**Product**
An uncrewed cargo aircraft that takes off vertically on tilting ducted fans and cruises on a fixed wing. It is a flying demonstrator.

**Who needs it and why**
Freight operators want to serve sites without a runway. Each aircraft is built to one customer's order, two a year.

**Load**
- Payload 374 kg.
- Takes a crate 500 mm wide, 600 mm high and 1,800 mm long.
- Two people load it from a trolley, so the loading edge is at most 500 mm above the ground.

**Flight**
- Empty mass 1,225 kg.
- Ten minutes of hover at full load.
- Thrust at least 1.1 times take-off weight.
- Fans turn from lift to cruise within 15 s.
- Pull-ups to 2.5 g, landings to 3 g, and a touchdown on the rear wheels at 1.5 m/s.
- Outdoor use from -20 to +40 °C.

**Fit**
- Closed and ready to fly, it fits a hangar bay 10.5 m wide, 8.5 m long and 2.5 m high.
- It starts from the customer's 28 V ground-power cart.
- Any high-voltage system runs at 800 V DC, for which the ground crew is trained.

**Ground crew**
- The refuelling or charging point and an emergency stop are at least 1.4 m from any duct.
- Power plant and power electronics can be reached without cutting a bonded joint.

**Cost and making**
- A premium product: performance comes before price, but each order has to pay for its own tooling.
- The maker is a small prototype-aircraft workshop with a few laminators and welders. It has no autoclave, and press tools can't be paid off.

**Left open**
Range and cruise speed will be set after the first flights.

The designer's answer:

Positions are measured aft from the front fans' tilt axis, and heights from the ground.

**1. Four fans, sized by the loaded hover**
With 374 kg of payload and 128 kg of fuel I reckon on 18.5 kN at take-off, or 4.6 kN a fan. The 1.1 reserve asks for 5.1 kN. I size each fan for 5.65 kN in a 965 mm bore. The ideal power is 5,650 N × 79 m/s / 2 = 223 kW, and I allow 323 kW at the shaft.

Two larger ducts would need bores of 1,365 mm for the same exit speed, and a side-by-side pair can't trim pitch by thrust alone. Four fans can. Their middle lies at 2,715 mm and the loaded centre of gravity at about 2,640 mm.

**2. Fuel makes the power, cables carry it**
Hover takes 4 × 240 = 960 kW. Ten minutes is 160 kWh, which at 200 Wh/kg is 800 kg of battery, two thirds of the permitted empty mass. Drive shafts from one engine would have to cross four tilt joints. So a 1,450 kW turboshaft turns a generator, and 800 V feeds a motor in each duct.

| Fan motor | Needs | Has |
|---|---|---|
| Hover | 480 N m | 500 N m continuous |
| Full thrust | 582 N m | 600 N m for four minutes |

The contactor box has two buses, so each can feed one diagonal pair.

**3. Turning a duct from a slim beam**
Each duct hangs on one hollow 42CrMo4 shaft. The beams are only 98 mm deep inside, which limits the bearings. A 70 mm neck would need bearings about 100 mm across. I use a neck of 56 mm with a 32 mm bore, and an outer bearing of 60 × 85 mm.

- Bending at the neck: 5,650 N × 771 mm / 15,400 mm³ = 283 MPa. At this thickness the toughened steel yields at 650 MPa or more.
- The neck runs into the bracket's hub as a 1:12 taper, so there is no shoulder to start a crack.
- The actuator gives 700 N m, and 27:29 gears raise that to 750 N m, with 1,100 N m at peak. I estimate that the peak turns a hovering duct against 26 m/s of wind from ahead.
- A power-off brake holds the angle.
- The actuator's output has end stops, set 2° beyond the tilt's range of -5 to 95°. They hold 1,500 N m against its peak of 1,030; without them a runaway could tear the 800 V loom.

**4. A duct that carries its own motor**
Ten 30 × 2 mm tubes hold the motor in the bore. They end in a welded aluminium cage round the liner, so the laminate doesn't take point loads. The bracket bolts to this cage and to a second pair of rings 355 mm below. Taken at the lower posts' outer ends, the lower pair of bolts pulls 5.65 × 566 / 355 = 9 kN.

The motor's cable conduit is held by four M4 screws and peelable sealant. Bonded in, it would lock the motor's housing in the duct. Ten screws hold the housing to its hub, one between each two struts; with six, two would lie under struts, where no key reaches them.

Three milled 7075 blades are clamped between two rings. Each blade pulls 124 kN at 5,300 rpm, shared by four M12 bolts in double shear.

**5. The nose opens and the tail rises**
A side door would cut through the body's side frame, and the engine blocks the tail. So the whole nose swings up 80° and takes the front fans with it. Nose and ducts weigh about 260 kg by estimate. Fully open, with the tail raised, they need 1.7 kN m / 0.16 m / 2 = 5.3 kN from each of two 12 kN jacks.

The floor stands 623 mm high, which is too much. The rear legs therefore swing down 25° on jacks. That pitches the body 6.6° and brings the door sill to about 440 mm. Before loading, with full tanks, each leg carries about 3.3 kN, so its jack pushes 3.3 × 675 / 260 = 8.6 kN of its 12.

**6. A welded frame under thin skins**
A stressed shell would lose its strength at the nose door and at every service opening. I put the bending into two side trusses of 6061 tube. A chord of 40 × 3 mm carries 24 kN at 2.5 g: 24,000 / 349 mm² = 69 MPa, against 115 MPa at a weld.

The skins are 3 mm of carbon cloth on thin foam. Over 40 K the aluminium grows 0.6 mm more than the carbon. A 2 mm elastic bed takes that as 30% shear; a hard glue line would not.

**7. Wing and main legs**
At 2.5 g each wing carries about 13 kN beyond its outer bolt, if lift spreads evenly over 7.4 m² including the strip through the body. That makes 17.5 kN m on a spar 20 mm thick and 114 mm deep: 17.5 × 10⁶ / 43,300 = 405 MPa. 7075 yields near 500; 6061 would fail.

At 3 g a main wheel takes 3 × 18.5 × 0.68 / 2 = 19 kN. That bends the 20 × 88 mm leg with 19,000 N × 681 mm / 25,800 mm³ = 500 MPa at its first bolt. The wheel stands 145 mm outboard of the leg, which adds about 290 MPa of sideways bending, so the leg is 42CrMo4 hardened to a spring temper, which yields above 1,000.

**8. Making two a year**
- Curved skins: wet lay-up on plugs, vacuum cure, no autoclave.
- Wing skins, flaperons and fin skins: flat-cut plies wrapped round simple formers, so their surfaces must unroll.
- Frames, metal ribs, lugs: laser-cut plate. Holes that must line up are drilled after welding.
- Trusses, longerons and cross beams: sawn tube, mitred where it slopes.
- The two beams that hold the tilt drives: 4 mm sheet, folded and rolled.
- Tilt ribs and blades: milled. Shafts and hubs: turned, with seats ground where bearings need it.
- Cones, wing tips and hand covers: printed nylon, because a mould would serve only a few pieces.
- Firewall, bay walls and exhaust: 304 stainless.
- Bought: engine, generator, motors, power electronics, actuators, jacks, wheels, bearings, fuel cells.

**9. Cables and hoses**
Three 50 mm² phases and the resolver lead make a loom 28.5 mm across, which passes through the tilt shaft's 32 mm bore. Travel is only 100°, so no slip ring is needed. Leads and hoses to the nose follow the hinge arms and then hang in a slack loop. The rear looms climb inside the fins' box spars.

**10. Assembly and service**
1. Thread the frames on the longerons, with the truss tubes setting their spacing, and weld.
2. Fit generator, engine, electronics and fuel cells from above.
3. Hang the nose with its tilt drives, then bolt on the wings.
4. Fit the bellies, legs, forward skins and wing-stub skins, and inject the elastic beds.
5. Let the tail's spars down through the deck and pin them, close the tail, and screw on the backs.
6. Draw each bracket onto its taper and bolt on the duct.

Two back panels lift off after 16 and 12 screws and open the power bay and the engine.

A fan motor leaves its duct downward, in its housing. Fan and end shield come off first. Then the loom is undone, the duct unbolted from its bracket, the conduit drawn out and the housing unscrewed from its hub.

**11. Check against the brief**

| Target | Verdict |
|---|---|
| Payload 374 kg | To be tested: with it each fan needs 4.6 of its 5.65 kN |
| Crate | Met: doorway 610 mm wide at the floor, less corner radii, and about 730 mm high across the crate's width; floor 2,130 mm long |
| Loading edge 500 mm | Met: about 440 mm. Loading by two people isn't shown: up the 6.6° floor 374 kg needs 0.42 kN besides friction, so the floor needs rollers or a winch |
| Empty mass 1,225 kg | **Missed**: 18.5 kN less payload and fuel leaves about 1,385 kg; engine and generator alone weigh 297 kg |
| Ten minutes' hover | To be tested: about 1,050 kW at 0.35 kg/kWh burns 61 of 128 kg |
| Thrust 1.1 × weight | To be tested: 22.6 / 18.5 = 1.22, for four minutes. That takes about 1,410 of the engine's 1,450 kW, so the reserve at +40 °C has to be worked out |
| Tilt in 15 s | In still air 90° at 8°/s is 11.3 s; the airstream's moment on the ducts as speed builds has yet to be set against 1,100 N m |
| 2.5 g | To be tested: spar 405 of 500 MPa at its outer bolt, with the slots beyond it still to be calculated; frame arms by estimate 175 of 240 |
| 3 g landing | To be tested: gear ribs by estimate 106 of 115 MPa beside their welds |
| 1.5 m/s on the rear wheels | To be tested: 8 kN a wheel, 21 kN in a jack whose absorber is built for 30 |
| -20 to +40 °C | To be tested, once the shear is known in the wing-stub skins' 0.15 mm epoxy bonds, which have no elastic bed |
| Hangar bay | Met: 9.10 × 7.35 × 2.24 m |
| 28 V start, 800 V system | 800 V: met. Start: ask the customer whether the cart gives 1,000 A for a moment and 400 A for 30 s |
| Stop and refuelling 1.4 m from ducts | Met: the stop, the nearer one, is about 1.8 m away at the worst tilt |
| Access without cutting bonds | Met for engine, generator, rear electronics and fan motors; to be tested for lifting the front inverters out through the open nose. To lift out, the engine must slide 70 mm aft; the exhaust blocks that under the bonded deck and needs a joint ahead of it |
| Cost | Not costed: plugs and formers have to be priced against one order |

**Trade-offs and weak spots**
- Three fans give 17 kN, less than the loaded weight, so losing one, or the only engine, in hover loses the aircraft. The same holds between hover and cruise until the wing carries enough. So people stay off the ground under every hover and every change to or from cruise, at customers' sites too, and the flight computers keep the aircraft over that ground until the wing carries it.
- The hub's mouth has the least fatigue margin on the tilt shaft, about 1.2 at full thrust by estimate. It has to be inspected for fretting.
- After a hard landing or a pull-up near the limit, the brace ends beside the main frames, the gear ribs' welds and the castor forks need a look.
- In cruise the loaded centre of gravity lies about on the neutral point, so the flight computers must hold the pitch. Without payload it lies at about 2,940 mm, some 300 mm behind that point.

**To do next**
The model that follows answers none of these yet. Items 1, 2 and 4 hold up its release.

1. The ground to be cleared under hover and transition has no size yet. Its length and width have to be worked out from height and speed; small sites may drop out.
2. The tilt shaft has no proven service life. Put one with its hub through a fatigue test that sets it for both.
3. Before the engine is ordered, ask the buyer whether 1,385 kg empty will do. I see no cheap way to save 160 kg.
4. Work out whether elevator and fans can hold the pitch in cruise without payload. If not, empty flights need ballast in the hold.

design.py (build123d, millimetres) builds the pieces and their assembly, and ends with product, the parts list, where each made piece names the folder of its shop programs. Its other words: bodies: what moves as one, the first standing still; joins: how the copies of a body hold; joints: a tree, each at 0 in the pose drawn; loops: pins that close a linkage; couples: gears, screws, belts and cables; rolls: how it runs on the floor; cables: drawn only; order: each copy with the way it comes from, and how far; show: about six seconds of the product at work; along: threaded on before the wire is fixed; carries: the load of its use; yearly: how many are made in a year; spec: the ratings, loads, sizes and flows of such a product; drives: what moves each axis; tools: tool points with their payload; balances: it walks, flies, swims or balances. Part 1 of 6:

FILE: design.py
import cmath
import math
from collections import namedtuple
from functools import cache
from itertools import pairwise

from build123d import *


Drilled = namedtuple("Drilled", "at way d depth kind", defaults=["through"])      # or "tap", "ream", "blind", "blind tap"
Turned = namedtuple("Turned", "start outside inside")                             # steps of (diameter, z where it ends)


def steps(start, end, count):
    return [start + (end - start) * k / count for k in range(count + 1)]


def around(count, r, z=0, first=0):
    """Points on a circle about z."""
    return [(r * math.cos(a), r * math.sin(a), z) for a in (math.radians(first + 360 * k / count) for k in range(count))]


def radial(count, r, z, first, *hole):
    """Holes that run in toward z."""
    return [Drilled(at, (-at[0] / r, -at[1] / r, 0), *hole) for at in around(count, r, z, first)]


# ================================================================ main sizes
SPAN = 9100
FRONT_X, FRONT_Z = 1230, 1025                 # centre of a front duct
REAR_X, REAR_Y, REAR_Z = 1650, 5430, 1775     # centre of a rear duct
WHEEL_X, WHEEL_Y, WHEEL_R = 845, 1910, 245
SIDES = (1, -1)                               # left, right
GLUE, SEAM = 0.1, 0.09                        # bond line; what each skin stops short of a parting
LEAD_IN = 0.6                                 # chamfer on turned edges
PITCH = {3: 0.5, 4: 0.7, 5: 0.8, 6: 1, 8: 1.25, 10: 1.5, 12: 1.75, 16: 2, 20: 2.5}      # ISO 261, coarse
CLEAR = {3: 3.4, 4: 4.5, 5: 5.5, 6: 6.6, 8: 9, 10: 11, 12: 13, 16: 17, 20: 21}          # ISO 273
UP, DOWN, LEFT, RIGHT, AFT, AHEAD = (0, 0, 1), (0, 0, -1), (1, 0, 0), (-1, 0, 0), (0, 1, 0), (0, -1, 0)
STANDING, HANGING = (Align.CENTER, Align.CENTER, Align.MIN), (Align.CENTER, Align.CENTER, Align.MAX)
BED, BOND = 0.1, 2                            # bond line under a skin; the elastic bed between a skin and a frame of the body

# ================================================================ lines of the body
# All skins are carbon cloth and epoxy on a thin foam core, 1.5 kg/m2, laid up wet and cured under vacuum; their seams are taped inside.
SKIN = 3
DOOR_Y, CENTRE_Y, FIRE_Y, TAIL_Y, END_Y = 330, 1790, 3500, 5120, 6350      # cross seams and trailing edge
NOSE_Y, SEAM_GAP = -1002, 0.5
FORWARD, AFT_STATIONS, DECK_STATIONS = steps(DOOR_Y + 1, CENTRE_Y - SEAM_GAP, 48), steps(FIRE_Y + SEAM_GAP, TAIL_Y - SEAM_GAP, 24), steps(TAIL_Y, END_Y, 12)
CENTRE = steps(CENTRE_Y, FIRE_Y, 45)
CHINE_Z = 845                                 # ledge, wing chord, and parting of upper and lower skins
DRAFT = math.tan(math.radians(3.5))
LEDGE_X, LEDGE_Z, LEDGE_RISE = 598, 850, 0.1  # the flat rim of the tail deck
# A row a station: y, crown, keel, edge radius of the chine; then the corners (x, z) of the section's control polygon:
# deck, shoulder, waist, foot of the flank, chine, tuck, bilge, shelf, garboard.
HULL = [
    (NOSE_Y, 851, 839, 0.6, 2, (4, 850), (5.5, 848.5), (6.4, 847), (7, 845), (6.4, 843), (5.5, 841.5), (4, 840), 2),
    (-1001, 915, 780, 6, 20, (44, 903), (60, 886), (70, 866), (75, 845), (70, 820), (58, 800), (40, 786), 18),
    (-930, 1005, 722, 13, 45, (92, 982), (126, 940), (146, 900), (154, 855), (146, 805), (122, 765), (84, 734), 38),
    (-780, 1152, 654, 25, 75, (150, 1118), (206, 1042), (244, 975), (259, 885), (244, 800), (204, 725), (140, 674), 62),
    (-540, 1312, 582, 36, 102, (205, 1272), (278, 1160), (332, 1070), (352, 925), (336, 805), (278, 695), (192, 610), 86),
    (-250, 1450, 518, 44, 105, (228, 1400), (322, 1255), (402, 1135), (428, 960), (408, 815), (332, 675), (228, 552), 102),
    (40, 1552, 470, 50, 112, (240, 1512), (330, 1330), (445, 1185), (478, 985), (452, 820), (362, 655), (250, 505), 112),
    (330, 1630, 438, 52, 120, (252, 1600), (325, 1380), (468, 1210), (502, 990), (478, 815), (380, 640), (262, 472), 118),
    (750, 1712, 402, 46, 125, (282, 1665), (385, 1390), (498, 1140), (530, 940), (497, 780), (395, 610), (272, 445), 122),
    (1200, 1760, 380, 34, 135, (318, 1690), (450, 1390), (518, 1030), (566, 875), (515, 730), (425, 605), (275, 450), 122),
    (1600, 1778, 370, 24, 145, (348, 1690), (492, 1380), (535, 930), (615, 845), (535, 740), (490, 620), (290, 490), 125),
    (1900, 1780, 368, 22, 150, (362, 1685), (512, 1370), (560, 890), (730, 845), (604, 780), (585, 620), (320, 545), 140),
    (2300, 1768, 378, 20, 160, (375, 1668), (520, 1350), (585, 885), (850, 845), (758, 790), (745, 570), (370, 560), 170),
    (2750, 1738, 415, 20, 175, (390, 1635), (525, 1320), (600, 880), (900, 845), (780, 795), (765, 535), (380, 530), 190),
    (3200, 1672, 472, 20, 200, (412, 1580), (528, 1275), (605, 880), (915, 845), (728, 800), (710, 515), (400, 510), 200),
    (3500, 1615, 508, 21, 230, (432, 1540), (528, 1245), (600, 882), (820, 845), (688, 805), (670, 535), (410, 534), 200),
    (4250, 1440, 640, 19, 280, (456, 1388), (522, 1165), (575, 880), (712, 845), (632, 815), (625, 670), (410, 662), 200),
    (4800, 1305, 758, 16, 340, (474, 1258), (510, 1090), (545, 870), (642, 845), (590, 824), (570, 785), (410, 775), 200),
    (5120, 1222, 822, 13, 400, (480, 1197), (503, 1055), (528, 868), (598, 845), (555, 829), (520, 828), (410, 827), 100),
    (5450, 1150, 822, 11, 410, (480, 1128), (500, 1020), (520, 884), (555, 845), (515, 829), (490, 828), (410, 827), 100),
    (5900, 1058, 822, 11, 410, (476, 1040), (496, 985), (516, 928), (555, 845), (515, 829), (490, 828), (410, 827), 100),
    (6200, 1002, 822, 11, 410, (472, 990), (492, 975), (512, 958), (555, 845), (515, 829), (490, 828), (410, 827), 100),
    (6400, 980, 822, 11, 410, (470, 979), (490, 978), (510, 978), (555, 845), (515, 829), (490, 828), (410, 827), 100),
]
# Behind the door each flank is hollow, under an arched shoulder: middle (y, z) and half-axes; the share of it that is wall, and how its floor widens aft
HOLLOW, HOLLOW_WALL, HOLLOW_FLARE = (790, 1255, 510, 325), 0.35, 0.02
FLANK = (9, 37, 4)                            # the planks that it crosses, and into how many each is split
# The body swells into the wing: y, and what is added to the chine's x, to its edge above and below, to the foot's height and to the tuck's depth.
BLEND = [(CENTRE_Y, 0, 0, 0, 0, 0), (1820, 0, 0, 0, 0, 0), (1900, 31, 11, 3, 26, 6), (1990, 97, 26, 9, 70, 18),
         (2080, 188, 33, 19, 114, 31), (2190, 262, 32, 30, 149, 42), (2360, 296, 30, 38, 170, 52), (2650, 245, 22, 28, 142, 39),
         (2950, 121, 9, 7, 78, 17), (3170, 11, 0, 0, 21, 0), (3330, 0, 0, 0, 0, 0), (FIRE_Y, 0, 0, 0, 0, 0)]

# ================================================================ wing, fins
STUB_X, ROOT_X, TIP_X = 900, 1590, 4170       # seam of the stub, wing joint, and the rib under the tip cap
WING_REAR = 2975                              # trailing edge
FLAP_R, FLAP_CHORD = 26, 160                  # nose radius; hinge to trailing edge
FLAP_Y = WING_REAR - FLAP_CHORD
COVE_Y = FLAP_Y - 14
FOIL = ((0.07, 0.8), (0.25, 1.09), (0.5, 0.93))      # shares of the chord and of the height
# x, leading edge, trailing edge, height above and below the chord
STUB = [(820, 1995, 3285, 126, 94), (1020, 2082, 3175, 99, 74), (1330, 2102, 3050, 88, 64), (1500, 2112, 2995, 85, 61), (1680, 2128, 2955, 83, 59)]
STUB_STATIONS = steps(STUB_X + 2 * SEAM_GAP, ROOT_X - 1, 10)
WING = [(ROOT_X, 2120, WING_REAR, 84, 60), (TIP_X, 2380, WING_REAR, 46, 34)]
FIN_X, FIN_FRONT, FIN_SKIN = 365, 5300, 2
FIN = [(1000, 6100), (1725, 5790)]            # height, trailing edge
FIN_NOSE, FIN_TAPER = (6, 74, 3), 240         # inside radius of the nose, its angle, and the flat after it; over what length the fin thins to its trailing edge

# ================================================================ standard parts
CAP_HEAD = {3: (5.5, 2.5), 4: (7, 3), 5: (8.5, 4), 6: (10, 5), 8: (13, 6), 10: (16, 8), 12: (18, 10), 16: (24, 14), 20: (30, 17)}      # ISO 4762: head, key
HEX_HEAD = {10: (16, 6.4), 16: (24, 10)}      # ISO 4017: flats, height
HATCH_SCREW, HATCH_HOLE = (5, 11.8, 2.75, 3), 7      # ISO 7380-2: thread, flange, height, key; the hole lets the frame grow under the carbon
NYLOC = {8: (13, 9.2), 10: (16, 11.4), 12: (18, 14.4), 16: (24, 19.6), 20: (30, 24)}      # ISO 7040: flats, height
WASHER = {12: (13, 24, 2.5), 20: (21, 37, 3)}
END_WASHER, AXLE_WASHER, WHEEL_WASHER = (8.4, 42, 4), (21, 50, 6), (35.2, 52, 3.5)      # bore, outside, thickness; the second to DIN 6340, the third to ISO 104
SHOULDER = {12: (10, 16.4, 18, 9, 6), 16: (12, 18.4, 24, 11, 8), 20: (16, 22.4, 30, 14, 10)}      # ISO 7379: thread and its length, head and its height, key
BUSH = (16, 18, 12)                           # wrapped bush, ISO 3547: bore, outside, length
KM9, KM7 = (45, 65, 10), (35, 52, 8)          # lock nuts, ISO 2982: thread of 1.5 pitch, outside, height
B32912, B32010, B32008 = (60, 85, 17, 14), (50, 80, 20, 15.5), (40, 68, 19, 14.5)      # taper rollers, ISO 355: bore, outside, width, cup
B3209, B6205 = (45, 85, 30.2), (25, 52, 15)   # ball bearings, ISO 15
KEYWAY_R = 0.5                                               # in hardened hubs
KEY_W, KEY_H, KEY_DEEP, KEY_RISE = 14, 9, 5.5, 3.8           # DIN 6885 for a shaft of 50

# ================================================================ duct: z from the tilt axis, the bracket toward -x
THROAT, EXIT_Z, GIRTH_Z, LIP_Z = 482.5, -530, 42, 365      # the shells meet at the girth, and the lip sits on liner and upper shell
SEAT = THROAT + SKIN + GLUE                   # radius of all that is bonded round the liner
# The duct's surface, as lengths and (radius, degrees): up the outside from the exit, and from the flat of the lip down the bore
BARREL, INLET = [12, (20, -9.5), 550, (1400, 14), (39, 85.5)], [(42, 65), (180, 25), 850]
PAD, PAD_W, PAD_H, PAD_HOLE = 1, 130, 150, 26      # wet-laid glass patches
STRUTS, STRUT_Z, STRUT_FIRST, STRUT_D, STRUT_WALL, STRUT_ROOT = 10, 205, 18, 30, 2, 60
FORMER_R, FORMER = 578.3, 6                   # behind the girth seam
# Each strut is bonded and pinned in a socket between two rings; at full thrust it carries 360 N, 122 MPa at the hub
STRUT_SOCKET, SOCKET_DEEP, STRUT_RING, STRUT_RING_R, STRUT_PIN = 44, 28, 3, 516, (5, 40)
PIN_R = SEAT + SOCKET_DEEP / 2
SOCKET_HOLES = [Drilled((SEAT, 0, 0), LEFT, STRUT_D + 2 * GLUE, SOCKET_DEEP), Drilled((PIN_R, 0, STRUT_SOCKET / 2), DOWN, STRUT_PIN[0] + 0.05, STRUT_SOCKET)]
STRUT_HOLE = [Drilled((0, STRUT_D / 2, PIN_R - STRUT_ROOT), AHEAD, STRUT_PIN[0] + 0.05, STRUT_D)]
POST_Y, POST_D = 150, 20
POSTS = ((STRUT_Z, 100, 598), (-150, 50, 550))      # upper and lower: height, length, radius of the shell there
# Each pair of posts stands on a bar that is bolted between two rings. The lower pair pulls 9 kN, which is 60 MPa in its unwelded rings
BAR_X, BAR_HALF, BAR = 516, 166, 20
LOAD_RING_R, LOAD_RING_HOLES = 542.5, (28, 72)      # lightening holes: diameter, and places round the ring
CONDUIT_D, CONDUIT_WALL, CONDUIT_FROM, CONDUIT_TO = 40, 2, 130, 603
# The conduit's flange is screwed to a seat in the lower shell, so that it draws out: the seat's diameter, the radius where it starts, its height; the flange's thickness
CONDUIT_SEAT_D, CONDUIT_SEAT_R, CONDUIT_SEAT_H, CONDUIT_FLANGE = 62, 562, 20, 5
CONDUIT_TAPS = [Drilled(at, DOWN, 4, 10, "blind tap") for at in around(4, 26.5, CONDUIT_SEAT_H, 45)]
LINER_HOLES = radial(STRUTS, SEAT, STRUT_Z, STRUT_FIRST, STRUT_D + 2 * GLUE, 8) + radial(1, SEAT, 0, 180, CONDUIT_D + 2 * GLUE, 8)
BAR_BOLTS = [(BAR / 2 - BAR_X, s * (POST_Y - 25)) for s in SIDES]
POST_TAPS = [Drilled((-BAR_X, s * POST_Y, 0), LEFT, 10, BAR, "tap") for s in SIDES]
BAR_HOLES = POST_TAPS + [Drilled((*at, STRUT_SOCKET / 2), DOWN, 8.2, STRUT_SOCKET) for at in BAR_BOLTS]
UPPER_HOLES, LOWER_HOLES = ([Drilled((-r, s * POST_Y, z), LEFT, POST_D + 4, 50) for s in SIDES] for z, _, r in POSTS)
LOWER_HOLES += [Drilled((-590, 0, 0), LEFT, CONDUIT_SEAT_D + 2 * GLUE, 30)]

# ================================================================ fan drive
CAN_D, CAN_TOP, CAN_FOOT, CAN_SCREWS, CAN_CIRCLE, CAN_FLANGE = 280, 170, -40, 6, 135, 6
STATOR_D, STATOR_BORE, STATOR_Z, STATOR_H = 260, 202, 28, 136
ROTOR_D, ROTOR_BORE, ROTOR_Z, ROTOR_H = 200, 40, 40, 112
TERMINAL_X = -114
# The stator's own pump sends its oil through two ports in the housing to a ring cooler, which sheds 11 kW into 0.8 kg/s of the fan's air
COOLER_D, COOLER_Z, COOLER_H, COOLER_WAYS, OIL_PORT = 318, 40, 110, 36, 14
HUB_D, HUB_TOP = 180, 245
SHIELD_BORE, SHIELD_FOOT, SHIELD_TOP = 256, -72, -35
THRUST_TOP = SHIELD_FOOT + B3209[2]
RETAINER_D, RETAINER_BORE, RETAINER = 120, 74, 4
RESOLVER_Z, RESOLVER_TOP, RESOLVER_D, RESOLVER_GAP, RESOLVER_SEAT = -26, -12, 110, 70, 42
FLANGE_D, FLANGE_Z, FLANGE, TANG, CLAMP, CLAMP_D, SPIGOT_D = 130, -104, 14, 20, 8, 196, 40
BLADES, FAN_R, FAN_RPM = 3, 479, 5300         # 5.65 kN a duct at 323 kW and 582 Nm
FAN_ROWS, FAN_BOLT, FAN_BOLT_Y = (48, 78), 12, 22      # four bolts in double shear take a blade's pull of 124 kN
FAN_Z, CLAMP_Z = FLANGE_Z - CLAMP - TANG / 2, FLANGE_Z - TANG - 2 * CLAMP
STRUT_HUB = Turned(CAN_TOP - 5, [(STATOR_D + 0.04, CAN_TOP), (CAN_D, CAN_TOP + CAN_FLANGE), (HUB_D, HUB_TOP)],
                   [(STATOR_D - 12, CAN_TOP), (B6205[1] + 0.02, CAN_TOP + B6205[2] + 0.5), (44, 188), (108, HUB_TOP)])      # the top bearing floats
MOTOR_CAN = Turned(CAN_FOOT, [(CAN_D, CAN_TOP)], [(SHIELD_BORE, STATOR_Z), (STATOR_D + GLUE, CAN_TOP)])
END_SHIELD = Turned(SHIELD_FOOT, [(RETAINER_D, CAN_FOOT - CAN_FLANGE), (CAN_D, CAN_FOOT), (SHIELD_BORE - 0.06, SHIELD_TOP)],
                    [(B3209[1] + 0.01, THRUST_TOP), (76, SHIELD_TOP)])
FAN_SHAFT = Turned(CLAMP_Z - 8, [(SPIGOT_D - 0.02, FLANGE_Z), (FLANGE_D, FLANGE_Z + FLANGE), (56, SHIELD_FOOT), (B3209[0] + 0.01, THRUST_TOP - 3), (KM9[0], RESOLVER_Z - 2),
                                 (RESOLVER_SEAT + 0.02, ROTOR_Z), (ROTOR_BORE + 0.04, ROTOR_Z + ROTOR_H), (31, CAN_TOP), (B6205[0] + 0.01, CAN_TOP + B6205[2])],
                   [(0, CAN_TOP + B6205[2])])
# The upper screws lie midway between the struts, where a key reaches them
CAN_TOP_TAPS, CAN_FOOT_TAPS = ([Drilled(at, way, 5, 13, "blind tap") for at in around(count, CAN_CIRCLE, z, first)]
                               for count, first, z, way in ((STRUTS, 0, CAN_TOP, DOWN), (CAN_SCREWS, 30, CAN_FOOT, UP)))
CAN_HOLES = CAN_TOP_TAPS + CAN_FOOT_TAPS + radial(1, CAN_D / 2, 0, 180, CONDUIT_D + 2 * GLUE, 20) + radial(2, CAN_D / 2, COOLER_Z + COOLER_H / 2, 90, OIL_PORT, 14)
CONE_TAPS = radial(3, HUB_D / 2, HUB_TOP - 11, 0, 5, 12, "blind tap")
HUB_HOLES = [Drilled(at, UP, CLEAR[5], CAN_FLANGE) for at, *_ in CAN_TOP_TAPS] + CONE_TAPS + \
    radial(STRUTS, HUB_D / 2, STRUT_Z, STRUT_FIRST, STRUT_D + 2 * GLUE, HUB_D / 2 - 50)
RETAINER_TAPS = [Drilled(at, UP, 5, 12, "blind tap") for at in around(4, 51, SHIELD_FOOT, 45)]
RESOLVER_TAPS = [Drilled(at, DOWN, 5, 10, "blind tap") for at in around(2, 47, SHIELD_TOP, 90)]
SHIELD_HOLES = [Drilled(at, DOWN, CLEAR[5], CAN_FLANGE) for at, *_ in CAN_FOOT_TAPS] + RETAINER_TAPS + RESOLVER_TAPS
INNER_ROW, OUTER_ROW = ([(p.real, p.imag) for k in range(BLADES) for s in SIDES for p in [complex(x, s * FAN_BOLT_Y) * cmath.rect(1, math.tau * k / BLADES)]] for x in FAN_ROWS)
FAN_TAPS = [Drilled((*at, FLANGE_Z), UP, FAN_BOLT, FLANGE, "tap") for at in INNER_ROW]
CLAMP_RING = Turned(0, [(CLAMP_D, CLAMP)], [(SPIGOT_D + 0.02, CLAMP)])
TRIM_TAPS = [Drilled(at, UP, 6, CLAMP, "tap") for first in (48, 72) for at in around(BLADES, 84, 0, first)]      # for the screws that balance each rotor to grade G 6.3
CLAMP_HOLES = [Drilled((*at, 0), UP, FAN_BOLT + 0.1, CLAMP) for at in INNER_ROW + OUTER_ROW] + TRIM_TAPS
TAIL_TAP = [Drilled((0, 0, FAN_SHAFT.start), UP, 8, 20, "blind tap")]
# radius, chord, thickness, pitch, and how far the flat tang has become an aerofoil
BLADE = [(28, 94, TANG, 0, 0), (92, 94, TANG, 0, 0), (116, 94, TANG, 0, 0), (160, 116, 17, 54, 1), (220, 149, 13, 42, 1), (340, 148, 10, 29, 1), (FAN_R + 3, 146, 7, 22, 1)]
HANDS = {"front left": 1, "front right": -1, "rear left": -1, "rear right": 1}      # diagonally opposite fans turn the same way
CAMBER, BLADE_LEAN = 0.045, 30                 # share of the chord; the tip is cut square to this plane
BLADE_HOLES = [Drilled((x, y, TANG / 2), DOWN, FAN_BOLT + 0.1, TANG) for x, y in INNER_ROW[:2] + OUTER_ROW[:2]]
CONE_WALL, CONE_FOOT, CONE_R, CONE_TIP = 2.5, 224, 102, 462
TAIL_CONE_R, TAIL_CONE_TOP, TAIL_CONE_TIP, TAIL_CONE_SEAT = 128, FAN_Z - TANG, -430, 8      # its rim is an unbroken hoop just below the blades
CONE_WEBS, CONE_WEB_DEEP = 6, 80              # from its hub to its wall; they keep it from whirling

# ================================================================ duct bracket and tilt drive: z along the shaft from the duct's centre, x aft
SHAFT_NECK, SHAFT_BORE = 56, 32               # between the beam and the boss
BOSS_D, BOSS_FROM, BOSS_TO = 66, -735, -625
# The neck runs on into the boss as a taper of 1:12 to ISO 1119, with no shoulder; the lock nut draws the boss up tight with 250 Nm
SHAFT_TAPER, TAPER_GRIP = 12, 0.02
GUSSET, GUSSET_FOOT, GUSSET_TIP, GUSSET_SET = 6, (-714, BOSS_TO - 1), 20, 9      # thickness; on the boss; width at the post, and below its top
GUSSET_BOWS = (9, 7)                          # how hollow its inboard edge is, and how full the other; at full thrust it has 180 MPa
ROD_D, ROD_SET = 8, 5
# the drive inside the beam
RIB, OUTER_RIB, INNER_RIB = 35, -840, -1090   # thickness, and the inboard faces
SEAL_W, CUP_DEEP, SPACER_BORE = 8, 27, 72
CAGE_D, RIB_DEEP = 77, 30                     # room for the cage behind the outer cup; the depth of this room and of the pocket
SHAFT_D, SHAFT_BODY, SHAFT_SWELL = 50, 59.6, 100      # under gear and inner bearing; between the bearings, and over what length it swells to that
COLLAR_D, COLLAR_W, COLLAR_FILLET, COLLAR_BLEND = 70, 4, 3, 60      # its radii to the outer bearing's seat and to the neck; both, and the taper, are shot-peened
SEAL_SLEEVE = 12                              # the seal's sleeve spans the fillet, and takes the outer cone's thrust to the collar
RIB_POCKET = (104, 96, 64, 12)                # middle, length, width, corner
ENCODER_D, ENCODER_W, READER_H = 66, 16, 10
MODULE, GEAR_TEETH, PINION_TEETH, GEAR_W, BACKLASH = 3, 29, 27, 40, 0.15
CENTRES = MODULE * (GEAR_TEETH + PINION_TEETH) / 2
GEAR_Z = INNER_RIB - ENCODER_W - GEAR_W
CUP_Z = OUTER_RIB + RIB - CUP_DEEP
SEAL_SLEEVE_Z = CUP_Z + B32912[2]
COLLAR_Z = SEAL_SLEEVE_Z + SEAL_SLEEVE
ACTUATOR_D, ACTUATOR_L, PILOT_D, OUTPUT_D, OUTPUT_KEY = 90, 212, 44, 32, (10, 3.3)      # two keys to DIN 6885: width, rise
RIB_SHIM = 1                                  # the ribs slide loosely into the welded beam, and resin is cast round them
LEAD_X, LEAD_D = 152, 14                      # way of the actuator's cable through the inner rib
BOSS_KEY, GEAR_KEY = 56, 36                   # the boss's keys lie in the far half of the taper, where it bends least
SHAFT_ENDS, SHAFT_THREADS = (GEAR_Z - 14, BOSS_TO + 16), (GEAR_Z + 3, BOSS_TO - 3)      # and where its threads run out
KEY_SEATS = [(s, z, length) for z, length in ((GEAR_Z + 21.8, GEAR_KEY), (BOSS_TO - 6 - BOSS_KEY / 2, BOSS_KEY)) for s in SIDES]      # side, middle, length
RIB_SPACER = Turned(INNER_RIB + RIB - 4, [(SPACER_BORE - 0.1, INNER_RIB + RIB), (76, OUTER_RIB), (SPACER_BORE - 0.1, OUTER_RIB + 4)], [(66, OUTER_RIB + 4)])
GEAR_BLANK, PINION_BLANK = (Turned(0, [(MODULE * (teeth + 2), GEAR_W)], [(d + 0.02, GEAR_W)]) for teeth, d in ((GEAR_TEETH, SHAFT_D), (PINION_TEETH, OUTPUT_D)))
BEAM, BEAM_R, BEAM_NOSE, BEAM_KNEE, BEAM_TAPER, BEAM_TAIL = 4, 49, -57, 116, 12, 72      # wall; inside radius and its centre; where it tapers, and how
BEAM_WEB, WEB_Y, WEB_HALF = 8, 180, 34
BEAM_LINE = ((BEAM_KNEE, BEAM_R), 180, [BEAM_KNEE - BEAM_NOSE, (BEAM_R, 180), BEAM_KNEE - BEAM_NOSE, (12, BEAM_TAPER), BEAM_TAIL])
ACTUATOR_SCREWS = [(CENTRES + x, y) for x, y, _ in around(6, 33, 0, 30)]
RIB_TAPS = [Drilled((WEB_Y, s * 20, RIB / 2), RIGHT, 6, 15, "blind tap") for s in SIDES]
READER_TAPS = [Drilled((-52, s * 12, 0), UP, 4, 9, "blind tap") for s in SIDES]

# ================================================================ frames and longerons
FRAME, MAIN_FRAME, FIREWALL, SHEET, SLIP, WAY = 6, 10, 0.5, 2, 0.1, 0.25      # the last is the play round a tube that passes through a frame
WAY_SET = WAY - SLIP                          # each way lies so far off its tube, which is welded where it rests
PLAY = 0.4                                    # each side of what turns between welded lugs
SPAR_Y, SPAR = 2500, 20
NOSE_FRAME_Y, DOOR_FRAME_Y, HOLD_Y, POWER_Y, JACK_Y, REAR_FRAME_Y = 326, 340, 1246, 2903, 3973, TAIL_Y - 1      # rear faces
SEAM_FRAME_Y, FIRE_FRAME_Y = CENTRE_Y + FRAME / 2, FIRE_Y + FRAME / 2
MAIN_YS = (SPAR_Y - SPAR / 2 - SLIP, SPAR_Y + SPAR / 2 + SLIP + MAIN_FRAME)
# Each fin's box spar stands between a tail web and a cheek, on four shoulder screws. With the ducts level at full thrust it has 135 MPa, far from any weld
FIN_SPAR, FIN_SPAR_Y, FIN_SPAR_Z, FIN_PLAY = (36, 130, 3), REAR_Y + 42, 980, 0.3      # thick, long, wall; its middle and its foot
FIN_PINS = [(FIN_SPAR_Y + s * 45, z) for s in SIDES for z in (1005, 1075)]
FIN_FRAME_YS = (FIN_SPAR_Y - FIN_SPAR[1] / 2 - 3, FIN_SPAR_Y + FIN_SPAR[1] / 2 + 3 + FRAME)
BOX, BOX_WALL, FLOOR_BEAM_WALL = 40, 3, 2
FLOOR_BEAM, ROOF_BEAM = (230, 600, DOOR_FRAME_Y - FRAME, POWER_Y), (215, 1480, DOOR_FRAME_Y - FRAME, MAIN_YS[1])      # x, z, from y, to y
RAIL, AFT_LONGERON = (300, 920, POWER_Y - FRAME, FIN_FRAME_YS[1]), (400, 1140, FIRE_FRAME_Y, JACK_Y - FRAME)
FLOOR_Z, ROOF_Z, RAIL_Z = (beam[1] + BOX / 2 for beam in (FLOOR_BEAM, ROOF_BEAM, RAIL))
FLOOR, FLOOR_W, HOLD_W, HOLD_TOP = 3, 500, 780, 1440
TAIL_WEB, TAIL_WEB_Z, TAIL_WEB_NOSE = 10, (900, 1100), (868, 1150)      # thickness; height under the fins, and at the rear frame
TAIL_WEB_X, FIN_CHEEK = FIN_X - FIN_SPAR[0] / 2 - FIN_PLAY - TAIL_WEB / 2, 8
DOORWAY = [(0, FLOOR_Z), (305, FLOOR_Z), (410, 860), (410, 1130), (280, 1320), (170, 1440), (160, 1535), (0, 1535)]
DUCT_WAY, FIN_WAY, GROMMET = (452, 1020, 56, 166), (450, 980, 48, 140), 3      # slots for the looms through the aft frames: x, z, wide, high
SHAFT_Z, EXHAUST_Z, EXHAUST_D, EXHAUST_Y, NOZZLE_Y = 1060, 1010, 230, 5270, 4660
MOUNT_YS, BUFFER_D, BUFFER_H, FOOT = ((3200, 3420), (3680, 4380)), 50, 40, 10
BELL_D = 296                                  # flange of the engine, on the generator
RAIL_HOLES = [Drilled((0, s * BOX / 2, y - RAIL[2]), (0, -s, 0), d, 2 * BOX_WALL) for pair in MOUNT_YS for y in pair for s, d in ((1, CLEAR[10]), (-1, 18))]
LUG, LUG_R, LUG_REACH, PIN_HOLE = 8, 20, 42, 12.1
FIRE_TAPS = [Drilled((s * x, z, FRAME), DOWN, 5, FRAME, "tap") for x, z in ((100, 590), (300, 640), (640, 850), (270, 1060), (440, 1180), (100, 1410), (300, 1500)) for s in SIDES]
ENGINE_WAY, ENGINE_NECK = (450, 720), 300     # in the jack frame: wide, and from what height; the engine's diameter there
BAY_WALL_W = ENGINE_WAY[0] + 50               # two sheets close that way round the engine, and part its intake from its hot section
BAY_TAPS = [Drilled((s * (BAY_WALL_W / 2 - 12), z, FRAME), DOWN, 5, FRAME, "tap") for z in (760, 1000, 1120, 1420) for s in SIDES]
BLANKET, SLEEVE_W, SLEEVE_ZS = 6, 536, ((700, 1380), (852, 1190))      # the fire sleeve round the hot section: foot and head at its front and rear
AGENT_AT = (-SLEEVE_W / 2, 4160, 870)         # where the extinguisher's pipe enters it
TAB, TAB_W, TAB_MITRE = 8, 24, 10             # the two backs lift off for service; their screws go into tabs on the frames, mitred where the skin slopes
TAB_X, TAB_Z, TAB_SUNK = 295, 1060, TAB / 2 + 0.04      # one row beside the crown, and one on each flank
BACKS = {      # each frame's face, and the side on which its tabs lie
    "Centre back": [("Seam frame", SEAM_FRAME_Y, 1), ("rear main", MAIN_YS[1], 1), ("Power frame", POWER_Y - FRAME, -1), ("Fire frame", FIRE_FRAME_Y - FRAME, -1)],
    "Aft back": [("Fire frame", FIRE_FRAME_Y, 1), ("Jack frame", JACK_Y, 1), ("Rear frame", REAR_FRAME_Y - FRAME, -1)],
}
# The other skins lie on beads of elastic adhesive, in which the frames are bedded. At 40 K the frame grows 0.6 mm each way under a skin, a shear of 30%
BEAD, BEAD_DEEP = 12, 5                       # width on each side of a frame
Bead = namedtuple("Bead", "front rear skins half gap fillets", defaults=[0, 0.15, (-1, 1)])      # its frames' faces; half: how far it reaches across the belly; ahead and behind
BEADS = {
    "Nose": Bead(NOSE_FRAME_Y - FRAME, NOSE_FRAME_Y, ("Nose skin",), gap=0.2, fillets=(-1, 0)),
    "Door": Bead(DOOR_FRAME_Y - FRAME, DOOR_FRAME_Y, ("Forward skin",), fillets=(0, 1)),
    "Hold": Bead(HOLD_Y - FRAME, HOLD_Y, ("Forward skin",)),
    "Seam": Bead(SEAM_FRAME_Y - FRAME, SEAM_FRAME_Y, ("Forward skin", "Centre belly")),
    "Main": Bead(MAIN_YS[0] - MAIN_FRAME, MAIN_YS[1], ("Centre belly",), 650),
    "Power": Bead(POWER_Y - FRAME, POWER_Y, ("Centre belly",), 870),
    "Fire": Bead(FIRE_FRAME_Y - FRAME - FIREWALL, FIRE_FRAME_Y, ("Centre belly", "Aft belly"), 620),
    "Jack": Bead(JACK_Y - FRAME, JACK_Y, ("Aft belly",), 660),
    "Rear": Bead(REAR_FRAME_Y - FRAME, REAR_FRAME_Y, ("Aft belly",), 500, fillets=(-1, 0)),
    "Front fin": Bead(FIN_FRAME_YS[0] - FRAME, FIN_FRAME_YS[0], ("Tail deck",), fillets=(-1, 0)),
    "Rear fin": Bead(FIN_FRAME_YS[1] - FRAME, FIN_FRAME_YS[1], ("Tail deck",), fillets=(0, 1)),
}
VENT_HOLE = [Drilled((400, 2600, 480), UP, 10.5, 120)]
DRAINS = [Drilled((30, y + 25, 355), UP, 10.5, 130) for y in (SEAM_FRAME_Y, MAIN_YS[1], POWER_Y)]
CELL, CELL_X, CELL_Y, CELL_FOOT, CELL_PORT_Z, SHELF = (320, 336, 780), 172, 2716, 6, 45, 8      # 80 l each; they lift out once the centre back is off
CELL_HOLES = [Drilled((a * (CELL[0] / 2 - 12), b * (CELL[1] / 2 - 12), 0), UP, CLEAR[6], CELL_FOOT) for a in SIDES for b in SIDES]
SHELF_TAPS = [Drilled((s * CELL_X + x, y, SHELF), DOWN, 6, SHELF, "tap") for s in SIDES for (x, y, _), *_ in CELL_HOLES]
# The service points look out of the right bilge, behind the wing and 2.2 m ahead of the nearest fan
SERVICE_X, SERVICE_Z, SERVICE_H, STOP_Y, STOP_HOLE = -651, 715, 110, 3400, 22.3
COUPLINGS, COUPLING_D, COUPLING_STEM = {"Refuelling adapter": (3080, 66), "Ground power socket": (3240, 46)}, 72, (36, 24)      # y, length
COUPLING_TAPS = [Drilled(at, UP, 5, 12, "blind tap") for at in around(4, 28, 0, 45)]
SERVICE_HOLES = [Drilled((SERVICE_X - 120, y, SERVICE_Z), LEFT, d, 120) for y, d in (*((y, COUPLING_D + 4) for y, _ in COUPLINGS.values()), (STOP_Y, 60))]
PANEL, LAND, LAND_W = (910, 400), 6, 32       # the radiators' panel in the tail's belly, and the land that it is screwed to
LAND_TAPS = [Drilled((x, y, 0), UP, 5, LAND, "tap") for x in steps((LAND_W - PANEL[0]) / 2, (PANEL[0] - LAND_W) / 2, 4) for y in ((LAND_W - PANEL[1]) / 2, (PANEL[1] - LAND_W) / 2)]
PANEL_SHEET = 1.5
BELLY_TILT = math.degrees(math.atan(LEDGE_RISE))

# ================================================================ side trusses
# They carry the fans' lift to the main frames. Loaded, at 2.5 g, a chord has 24 kN and a brace 14 kN: 69 and 65 MPa, against 115 at which a weld yields
CHORD_D, BRACE_D, TRUSS_VENT = 40, 30, 8
TRUSS_WALL = {CHORD_D: 3, BRACE_D: 2.5}
GEAR_BAY_WALL = 5                             # the bay behind the main frames also takes the main legs' moment; its brace is of the same tube as its chords
Station = namedtuple("Station", "frame front rear upper lower")      # its faces, and its nodes as x + z j
Member = namedtuple("Member", "d bay start end")
STATIONS = [
    Station("Door frame", DOOR_FRAME_Y - FRAME, DOOR_FRAME_Y, 260 + 1465j, 280 + 590j),
    Station("Hold frame", HOLD_Y - FRAME, HOLD_Y, 275 + 1515j, 425 + 700j),
    Station("Seam frame", SEAM_FRAME_Y - FRAME, SEAM_FRAME_Y, 400 + 1450j, 445 + 660j),
    Station("Main frame", MAIN_YS[0] - MAIN_FRAME, MAIN_YS[1], 455 + 1360j, 590 + 615j),
    Station("Power frame", POWER_Y - FRAME, POWER_Y, 455 + 1360j, 590 + 615j),
    Station("Fire frame", FIRE_FRAME_Y - FRAME, FIRE_FRAME_Y, 465 + 1320j, 590 + 640j),
    Station("Jack frame", JACK_Y - FRAME, JACK_Y, 455 + 1270j, 545 + 690j),
    Station("Rear frame", REAR_FRAME_Y - FRAME, REAR_FRAME_Y, TAIL_WEB_X + 1125j, TAIL_WEB_X + 893j),
]
MAIN_BAY, DOOR_NODE = 4, 452 + 1050j          # the chords of that bay run through both main frames; two braces meet beside the doorway
FALLING = (4, 6)                              # the bays whose brace falls going aft


def beside(node, toward, bay, far, d=BRACE_D):
    """Where a brace that comes from far lands on a frame, close by a chord."""
    slope = abs(far - node) / (STATIONS[bay].front - STATIONS[bay - 1].rear)
    return node + (toward - node) / abs(toward - node) * (CHORD_D / 2 + 4 + d / 2 * math.hypot(1, slope))


def truss():
    members = {"Main chord": Member(CHORD_D, MAIN_BAY, 0j, 0j)}
    for bay, (fore, aft) in enumerate(pairwise(STATIONS), 1):
        if bay != MAIN_BAY:
            members |= {f"Upper chord {bay}": Member(CHORD_D, bay, fore.upper, aft.upper), f"Lower chord {bay}": Member(CHORD_D, bay, fore.lower, aft.lower)}
        if bay > 1:
            (start, other), (opposite, end) = ((station.upper, station.lower)[::1 if bay in FALLING else -1] for station in (fore, aft))
            d = CHORD_D if bay == MAIN_BAY else BRACE_D
            members[f"Brace {bay}"] = Member(d, bay, beside(start, other, bay, end, d), beside(end, opposite, bay, start, d))
    hold, power = STATIONS[1], STATIONS[MAIN_BAY]
    for name, node, other in (("Upper door brace", hold.upper, hold.lower), ("Lower door brace", hold.lower, hold.upper)):
        members[name] = Member(BRACE_D, 1, DOOR_NODE + math.copysign(BRACE_D / 2 + 4, (node - other).imag) * 1j, beside(node, other, 1, DOOR_NODE))
    hinge = complex(KNEEL_X, KNEEL_Z + 10)
    return members | {"Drag strut": Member(BRACE_D, MAIN_BAY + 1, beside(power.lower, hinge, MAIN_BAY + 1, hinge), hinge)}      # backs a rear leg's hinge


# ================================================================ nose door
HINGE_Y, HINGE_Z, HINGE_HOLE, HINGE_R, DOOR_OPEN = 450, 1605, 16.1, 22, 80
NECK, NECK_R, NECK_FOOT, NECK_ARM, HINGE_BEAM_Y = 12, (140, 180), 1400, 314, 640
DRIVE_R, DRIVE_ANGLE = 220, 310
CHEEK_X, NOSE_BEAM = 120, FRONT_X + OUTER_RIB + RIB      # each cheek lies in line with a jack and its pair of goosenecks
KEEL_Z = (510, 1180)
ANCHOR_Y, CROSS_W = 1105, 80
LOCK_X, LOCK_Z, LOCK_STROKE, LOCK_HOLE, DOOR_SEAL = 14, 550, 22, 13, 12      # the seal is squeezed to 8
LATCH_AT, LATCH_PIN = 99, (50, 8)             # the latches lie on this plank of the door seam; their hinge, ahead of the seam and above the skin
SHAFT_HOLE = [Drilled((NOSE_BEAM + 100, 0, FRONT_Z), RIGHT, SHAFT_NECK + 6, 100)]
FIN_SLOT = (FIN_SPAR_Y - 79, FIN_SPAR_Y + 79, FIN_SPAR[0] + 2)      # in the deck: from y, to y, wide
DECK_HOLES = [Drilled((x, y, 1160), DOWN, 110, 150) for x in range(-260, 261, 130) for y in (5690, 5820, 5950)]      # the radiators' air comes in between the fins

# ================================================================ inside the wing and tail
SPAR_Z, SPAR_ROOT, SPAR_HALF, WING_BOLT, WING_BOLTS = 855, 585, (57, 26), 20, (625, 1500)
SPAR_TIP_Z = 850
WING_RIB, RIB_XS = 6, steps(ROOT_X + 7, TIP_X - 3, 4)
FALSE_RIB, FALSE_RIB_XS = 4, steps(RIB_XS[0], RIB_XS[-1], 8)[1::2]
# Skin and rear spar, with their plies at 45 degrees, close a torsion box of 80 kN m2: full flaperon at 80 m/s twists the tip 0.8 degrees
REAR_SPAR, REAR_SPAR_Y, REAR_SPAR_R, REAR_FLANGE, LAST_PLANK = 2, 2774, 3, 17, 36
SKIN_SLOPES = ((0, 3, 7, 12, 20, 34, 58), (0, 3, 7, 12, 20, 34))      # of the skin's planks ahead of its crest, on top and underneath
SKIN_ROUND, NOSE_R, NOSE_STEP = 0.16, 15, 15  # it is laid round a former from plank to plank: what that takes off a ridge; the radius of sharper turns, and their steps
STUB_RIB_XS = (STUB_X + SEAM_GAP + WING_RIB / 2, ROOT_X - 10 + WING_RIB / 2)
RIB_LAND, RIB_RELIEF = 60, 12                 # the inner stub ribs are welded to the arms only at mid-depth, and stand clear of their loaded edges
DRAG_PINS = ((2260, 850), (2740, 848))        # pass the wing's torque and drag to the stub
REAR_SLOPES = ((-2, -4, -6.5, -10), (-2, -5.5))      # and behind it at these, on top and underneath
HAND_HOLE, HAND_X, COVER_GAP = (2340, 2670, 110), WING_BOLTS[1] - 30, 0.5      # under each outer wing bolt: from y, to y, wide
FLAP_SKIN, FLAP_GAP, SERVO_D, SERVO_L, SERVO_SQUARE, PIVOT_D, PIVOT_LENGTH = 2, 3, 44, 150, 14, 10, 30
FLAP_L = RIB_XS[2] - RIB_XS[0] - WING_RIB - 2 * FLAP_GAP
SERVO_GROMMET = (8, 26, WING_RIB)             # round the inner servo's lead: bore, outside, length
SERVO_TAPS = [Drilled(at, UP, 4, 10, "blind tap") for at in around(4, 15, 0, 45)]
TIP_SEAM_Y, TIP_WALL = 2660, 2
PROBE_X, PROBE_D, PROBE_Y = TIP_X + 30, 12, (2230, 2470)      # air-data probe in the right tip
# share of the way to the tip, leading edge, share of the thickness
TIP = [(0, 2380, 1), (0.03, 2381, 1), (0.14, 2410, 0.96), (0.3, 2505, 0.86), (0.5, 2645, 0.7), (0.7, 2780, 0.52), (0.9, 2885, 0.36), (1, 2935, 0.22)]
TAIL_BEAM, ELEVATOR_Y, ELEVATOR_R, ELEVATOR_CHORD, ELEVATOR_GAP, ELEVATOR_SERVO_D = 885, 232, 31, 218, 14, 55
FIN_RIB, FIN_RIB_ZS = 6, (1200, 1670)
SPAR_PORTS = [Drilled((FIN_SPAR[0] / 2, y, z), RIGHT, d, FIN_SPAR[0]) for y, z, d in ((REAR_Y + 15, REAR_Z - 20, 68), (REAR_Y + 76, REAR_Z - 5, 44))]      # for the cables, inside the beam
SPAR_PINS = [Drilled((FIN_SPAR[0] / 2, y, z), RIGHT, PIN_HOLE, FIN_SPAR[0]) for y, z in FIN_PINS]
FIN_TOP, FIN_CLIP = REAR_Z - BEAM_R - BEAM - 0.5, (5600, 1690)      # under the beam; where it drops for the elevator, and how far

# ================================================================ main gear
LEG_X, LEG, LEG_W, LEG_ANGLE = 700, 20, 88, 38
LEG_BEND, LEG_LENGTH = (2300, 462), 560       # where its straight upper part begins
LEG_BOLTS = [(LEG_BEND[0] + run * math.cos(math.radians(LEG_ANGLE)), LEG_BEND[1] + run * math.sin(math.radians(LEG_ANGLE))) for run in (369, 442, 515)]
LEG_PIN, GEAR_RIB, GEAR_RIB_Z = 20, 10, (630, 870)      # two ribs hold each hardened leg; at 3 g its end screw has 98 kN, 156 MPa in double shear
LEG_PINS = [Drilled((y, z, 0), UP, LEG_PIN + 0.1, LEG) for y, z in LEG_BOLTS]
TYRE_W, RIM_D, DISC_X, DISC_D = 190, 152, 730, 190
AXLE_SEATS = (WHEEL_X - 62, WHEEL_X + 62)     # outer faces of the two bearings
AXLE = Turned(LEG_X - LEG / 2 - 35, [(20, LEG_X - LEG / 2 + 1), (31.97, LEG_X + LEG / 2), (56, AXLE_SEATS[0]), (B32008[0] - 0.01, AXLE_SEATS[1] - 3), (KM7[0], AXLE_SEATS[1] + 15)],
              [(0, AXLE_SEATS[1] + 15)])
CALIPER_HOLES = [Drilled((WHEEL_Y - 112, WHEEL_R + s * 26, 0), UP, CLEAR[8], LEG) for s in SIDES]
LEG_HOLES = LEG_PINS + CALIPER_HOLES + [Drilled((WHEEL_Y, WHEEL_R, 0), UP, 32, LEG, "ream")]
LEG_NOTCH_R = 50                              # where a leg passes under the main frames' arms
LEG_SLOT, LEG_SLOT_Z = (LEG_X - 6, 2375, 2570, 44), (540, 660)      # in the belly: x, from y, to y, wide

# ================================================================ kneeling legs
KNEEL_X, KNEEL_Y, KNEEL_Z, KNEEL = 400, FIRE_FRAME_Y + LUG_REACH, 590, (-10, 25)
SPRING_D, SPRING_ANGLE, SPRING_FROM, SPRING_TO, LEG_ROOT = 36, 40, 20, 640, 53      # hardened; 1.5 m/s of sink gives 8 kN at the wheel, 740 MPa here and 21 kN in the jack
HORN, HORN_AT = 10, (262, 52)                 # the jack's pin, along and above the rod
JACK_Z = 980

CASTOR_Y, CASTOR_TRAIL, CASTOR_R, CASTOR_W = 4100, 120, 80, 50
KNUCKLE_W, KNUCKLE_H, KINGPIN_D = 44, 50, 30
FORK, FORK_R, FORK_GAP = 6, 8, 56
FORK_FRONT, FORK_REAR, FORK_DEEP, FORK_THROAT, FORK_THROAT_R = -40, 60, 34, 28, 20      # the ends of its top, the cheeks' depth at each, and their radius behind it
KNUCKLE_Z = KNEEL_Z - SPRING_TO * math.sin(math.radians(SPRING_ANGLE))
KNUCKLE_Y = KNEEL_Y + SPRING_TO * math.cos(math.radians(SPRING_ANGLE))
KINGPIN_HOLE = [Drilled((0, CASTOR_Y - KNUCKLE_Y, KNUCKLE_H / 2), DOWN, KINGPIN_D, KNUCKLE_H, "ream")]
FORK_TOP = KNUCKLE_Z - KNUCKLE_H / 2
KINGPIN = Turned(-FORK - 6, [(38, -FORK), (KINGPIN_D - 0.15, KNUCKLE_H + 0.4), (20, KNUCKLE_H + 31)], [(0, KNUCKLE_H + 31)])
FORK_CHEEK = [(FORK_FRONT, 0), (FORK_REAR, 0), (FORK_REAR, FORK_THROAT), (CASTOR_TRAIL + 12, FORK_TOP - CASTOR_R - 14), (CASTOR_TRAIL + 18, FORK_TOP - CASTOR_R + 8),
              (CASTOR_TRAIL - 6, FORK_TOP - CASTOR_R + 18), (FORK_FRONT, FORK_DEEP)]
FORK_HOLES = [Drilled((0, 0, 0), DOWN, KINGPIN_D, FORK), Drilled((-FORK_GAP / 2 - FORK, CASTOR_TRAIL, CASTOR_R - FORK_TOP), LEFT, PIN_HOLE, FORK_GAP + 2 * FORK)]
ROD_SIZE, CLEVIS = 24, 27.6
NECK_SET = CLEVIS / 2 + PLAY + NECK / 2        # of a gooseneck from its jack
INTAKES = [Drilled((x, y, 450), UP, 110, 200) for x in (80, 230) for y in (3600, 3740, 3880)]      # 4.5 kg/s for the engine
AFT_HOLES = [Drilled((KNEEL_X, y, 500), UP, d, 130) for y, d in ((3585, 130), (3795, 125))] + INTAKES + [Drilled((30, JACK_Y + 25, 560), UP, 10.5, 100)]
TRUSS = truss()

# ================================================================ bought units: width, height and depth, screw, grams, glands (x, y, diameter) on the front, rating
POWER_GLANDS = [(-85, 0, 44), (-20, 0, 44), (40, 0, 30), (100, 0, 16)]      # machine, DC, coolant, signals
UNITS = {
    "Inverter": ((260, 180, 90), 6, 9500, POWER_GLANDS, "liquid-cooled silicon-carbide motor inverter 800 V DC, 350 kW peak, 400 A, resolver input"),
    "Rectifier": ((260, 180, 100), 6, 13000, POWER_GLANDS, "liquid-cooled silicon-carbide active rectifier 800 V DC, 700 kW peak"),
    "Contactor box": ((400, 200, 100), 6, 9000, [(x, y, 40) for x in (-150, 150) for y in (60, 0, -60)] + [(-40, 60, 16), (40, 60, 16), (0, 60, 18), (0, -60, 16)],
                      "high-voltage box, two 800 V buses with 900 A contactors, fuses, precharge, discharge and insulation monitor, CAN; either of two 28 V inputs holds its coils"),
    "Converter": ((180, 160, 70), 5, 4200, [(0, 50, 18), (0, -50, 26)], "DC-DC converter 800 V to 28 V, 6 kW"),
    "Battery": ((260, 160, 120), 6, 10200, [(-90, -30, 22), (90, -30, 22), (-30, 40, 38), (30, 40, 38)],
                "LiFePO4 starter battery 25.6 V 40 Ah, 1000 A for cranking, with protection, thermistor, main fuse, start contactor and ground-power relay"),
    "Power unit": ((200, 160, 60), 5, 2100, [(x, y, 20) for y in (54, 18, -18, -54) for x in (-66, -22, 22, 66)] + [(0, -54, 14), (0, -18, 14)], "solid-state power distribution unit 28 V 250 A with CAN, two buses and 14 fused channels"),
    "Zone node": ((190, 100, 45), 5, 750, [(x, y, 18) for y in (22, 0, -22) for x in range(-64, 65, 32)], "sealed remote power and CAN node 28 V 120 A, 13 fused channels"),
    "Flight computer": ((160, 120, 55), 4, 900, [(0, 35, 16), (0, -5, 16), (40, -35, 16), (-40, -35, 16)], "flight control computer 28 V 15 W with CAN"),
    "Navigation unit": ((120, 100, 60), 4, 550, [(0, 0, 16)], "inertial and satellite navigation unit 28 V 6 W with antenna"),
    "Radio": ((120, 100, 45), 4, 450, [(0, 0, 16)], "command and telemetry radio 28 V 20 W with antenna"),
    "Radar altimeter": ((100, 70, 40), 5, 350, [(0, 0, 16)], "radar altimeter 24 GHz that looks down through the belly, 28 V 5 W, CAN"),
    "Extinguisher": ((160, 140, 120), 5, 2900, [(-40, 0, 16), (40, 0, 16)], "engine fire extinguisher with 1.2 kg of agent, cartridge and loop detector, 28 V, CAN"),
    "Coolant pump": ((130, 160, 130), 5, 3800, [(x, y, 36) for x in (-30, 30) for y in (50, 0, -50)], "coolant pump 28 V 400 W, 60 l/min at 2 bar, with header tank and manifold"),
    "Brake unit": ((160, 120, 80), 5, 1900, [(-45, 20, 16), (45, 20, 16), (0, -30, 16)], "electro-hydraulic brake unit 28 V 120 W, two channels"),
    "Radiator": ((400, 300, 80), 6, 6900, [], "coolant radiator for 34 kW, with two fans of 28 V 450 W and their guard; its spare ports are plugged"),
}
GLAND, TRAY_L, TRAY_YS, RADIATOR_Y, RADIATOR_X = 12, 520, (1515, 2110), 724, 220
RADIATOR_PORTS, RADIATOR_HOSE = (182, 40), 26      # each side of the middle, and above the panel
MOUNTED = {      # what stands on each plate, in the plate's own x and y
    "Nose frame": [("Inverter", 140, 750), ("Inverter", -140, 750), ("Zone node", 0, 1250)],
    "Power frame": [("Brake unit", 0, 950), ("Inverter", 140, 780), ("Inverter", -140, 780), ("Rectifier", 140, 1120), ("Rectifier", -140, 1120),
                    ("Contactor box", 0, 1340), ("Zone node", 420, 780), ("Zone node", -420, 780), ("Coolant pump", 420, 1140), ("Coolant pump", -420, 1140),
                    ("Radar altimeter", 0, 520)],
    "Jack frame": [("Extinguisher", 380, 790)],
    "Rear fin frame": [("Zone node", 0, 1030)],
    "Avionics tray": [("Flight computer", 100, 160), ("Flight computer", -100, 160), ("Navigation unit", 100, 0), ("Radio", -100, 0)],
    "Supply tray": [("Power unit", 0, -170), ("Battery", 0, 0), ("Converter", 0, 170)],
    "Radiator panel": [("Radiator", RADIATOR_X, 0), ("Radiator", -RADIATOR_X, 0)],
}
BOARD, BOARD_X, BOARD_Y, BOARD_SCREWS, BOARD_LIFT = (130, 90, 1.6), 100, -160, (60, 40), 10
BOARD_PLUGS = ((-45, 34), (40, 34), (-45, -34), (40, -34))      # supply and drive enable, commands, contactor coils, stop loop
ENGINE_FRONT, GENERATOR_END, BELL = 3560, FIRE_FRAME_Y - FRAME - 8, 10
SPLINE = (8, 46, 50, 9)                       # ISO 14: teeth, root, outside, width
BELL_TAPS = [Drilled(at, DOWN, 10, 18, "blind tap") for at in around(6, 128, GENERATOR_END)]
FLANGE_TAPS = [Drilled((x, y + EXHAUST_Z - SHAFT_Z, NOZZLE_Y), DOWN, 8, 16, "blind tap") for x, y, _ in around(4, 130, 0, 45)]
EXHAUST_FLANGE, EXHAUST_FLANGE_D, EXHAUST_WALL, EXHAUST_FOOT, WRAP = 3, 286, 1, 843, 10


# ================================================================ helpers: outlines are lists of complex numbers
def xy(line):
    return [(p.real, p.imag) for p in line]


def fair(corners, passes=3):
    """Cuts the corners of a control polygon until it is a fair curve; both ends stay."""
    for _ in range(passes):
        cuts = [a + (b - a) * f for a, b in pairwise(corners) for f in (0.25, 0.75)]
        corners = [corners[0], *cuts[1:-1], corners[-1]]
    return corners


def between(rows, u):
    """The row at station u, on the fair curves that the table's rows control."""
    rows = [[complex(*v) if isinstance(v, tuple) else v for v in row] for row in rows]
    knots = [rows[0], *([(p + q) / 2 for p, q in zip(a, b)] for a, b in pairwise(rows[1:-1])), rows[-1]]
    k = sum(u > knot[0] for knot in knots[1:-1])
    a, b, c = knots[k], rows[k + 1], knots[k + 1]
    run, bow = b[0] - a[0], a[0] - 2 * b[0] + c[0]
    s = (u - a[0]) / (run + math.sqrt(max(run * run + bow * (u - a[0]), 0)))
    return [p * (1 - s) ** 2 + q * 2 * s * (1 - s) + r * s * s for p, q, r in zip(a, b, c)]


def along(rows, u):
    """The row at station u, on straight lines through two rows."""
    return [p + (q - p) * (u - rows[0][0]) / (rows[1][0] - rows[0][0]) for p, q in zip(*rows)]


def inset(line_at, u, depth, reach=0):
    """The section at u, depth under the surface that lies to the right of line_at(u); it stays clear for reach each way."""
    @cache
    def lie(back):
        line, ahead = line_at(u - back), line_at(u - back + 0.1)
        ways = [(b - a) / abs(b - a) for a, b in pairwise(line)]
        inward = [-1j * (a + b) / (1 + (a / b).real) for a, b in zip(ways[:1] + ways, ways + ways[-1:])]
        return [(p, n, ((p - q) / n).real * abs(n) * 10) for p, q, n in zip(line, ahead, inward)]

    backs = [round(4 * depth * k / math.hypot(1, k)) / 4 for *_, k in lie(0)]
    return [p + n * (depth * math.hypot(1, k) - back * k + reach * abs(k)) for j, back in enumerate(backs) for p, n, k in [lie(back)[j]]]


def past(line, by):
    """The line run on straight beyond both ends."""
    longer = lambda end, inner: end + (end - inner) / abs(end - inner) * by
    return [longer(line[0], line[1]), *line[1:-1], longer(line[-1], line[-2])]


def across(y):
    """The plane of a frame: its x is the aircraft's x, its y the height, and it faces forward."""
    return Plane.XZ.offset(-y)


def lofted(plane_at, stations, outline_at):
    sections = [Face(Wire.make_polygon([plane_at(u).from_local_coords(p) for p in xy(outline_at(u))])) for u in stations]
    with BuildPart() as body:
        loft(sections, clean=False)
    return body.part


def block(xs, ys, zs):
    return Solid.make_box(*(abs(b - a) for a, b in (xs, ys, zs)), Plane((min(xs), min(ys), min(zs))))


def bore(at, way, d, depth):
    return Solid.make_cylinder(d / 2, depth, Plane(at, z_dir=way))
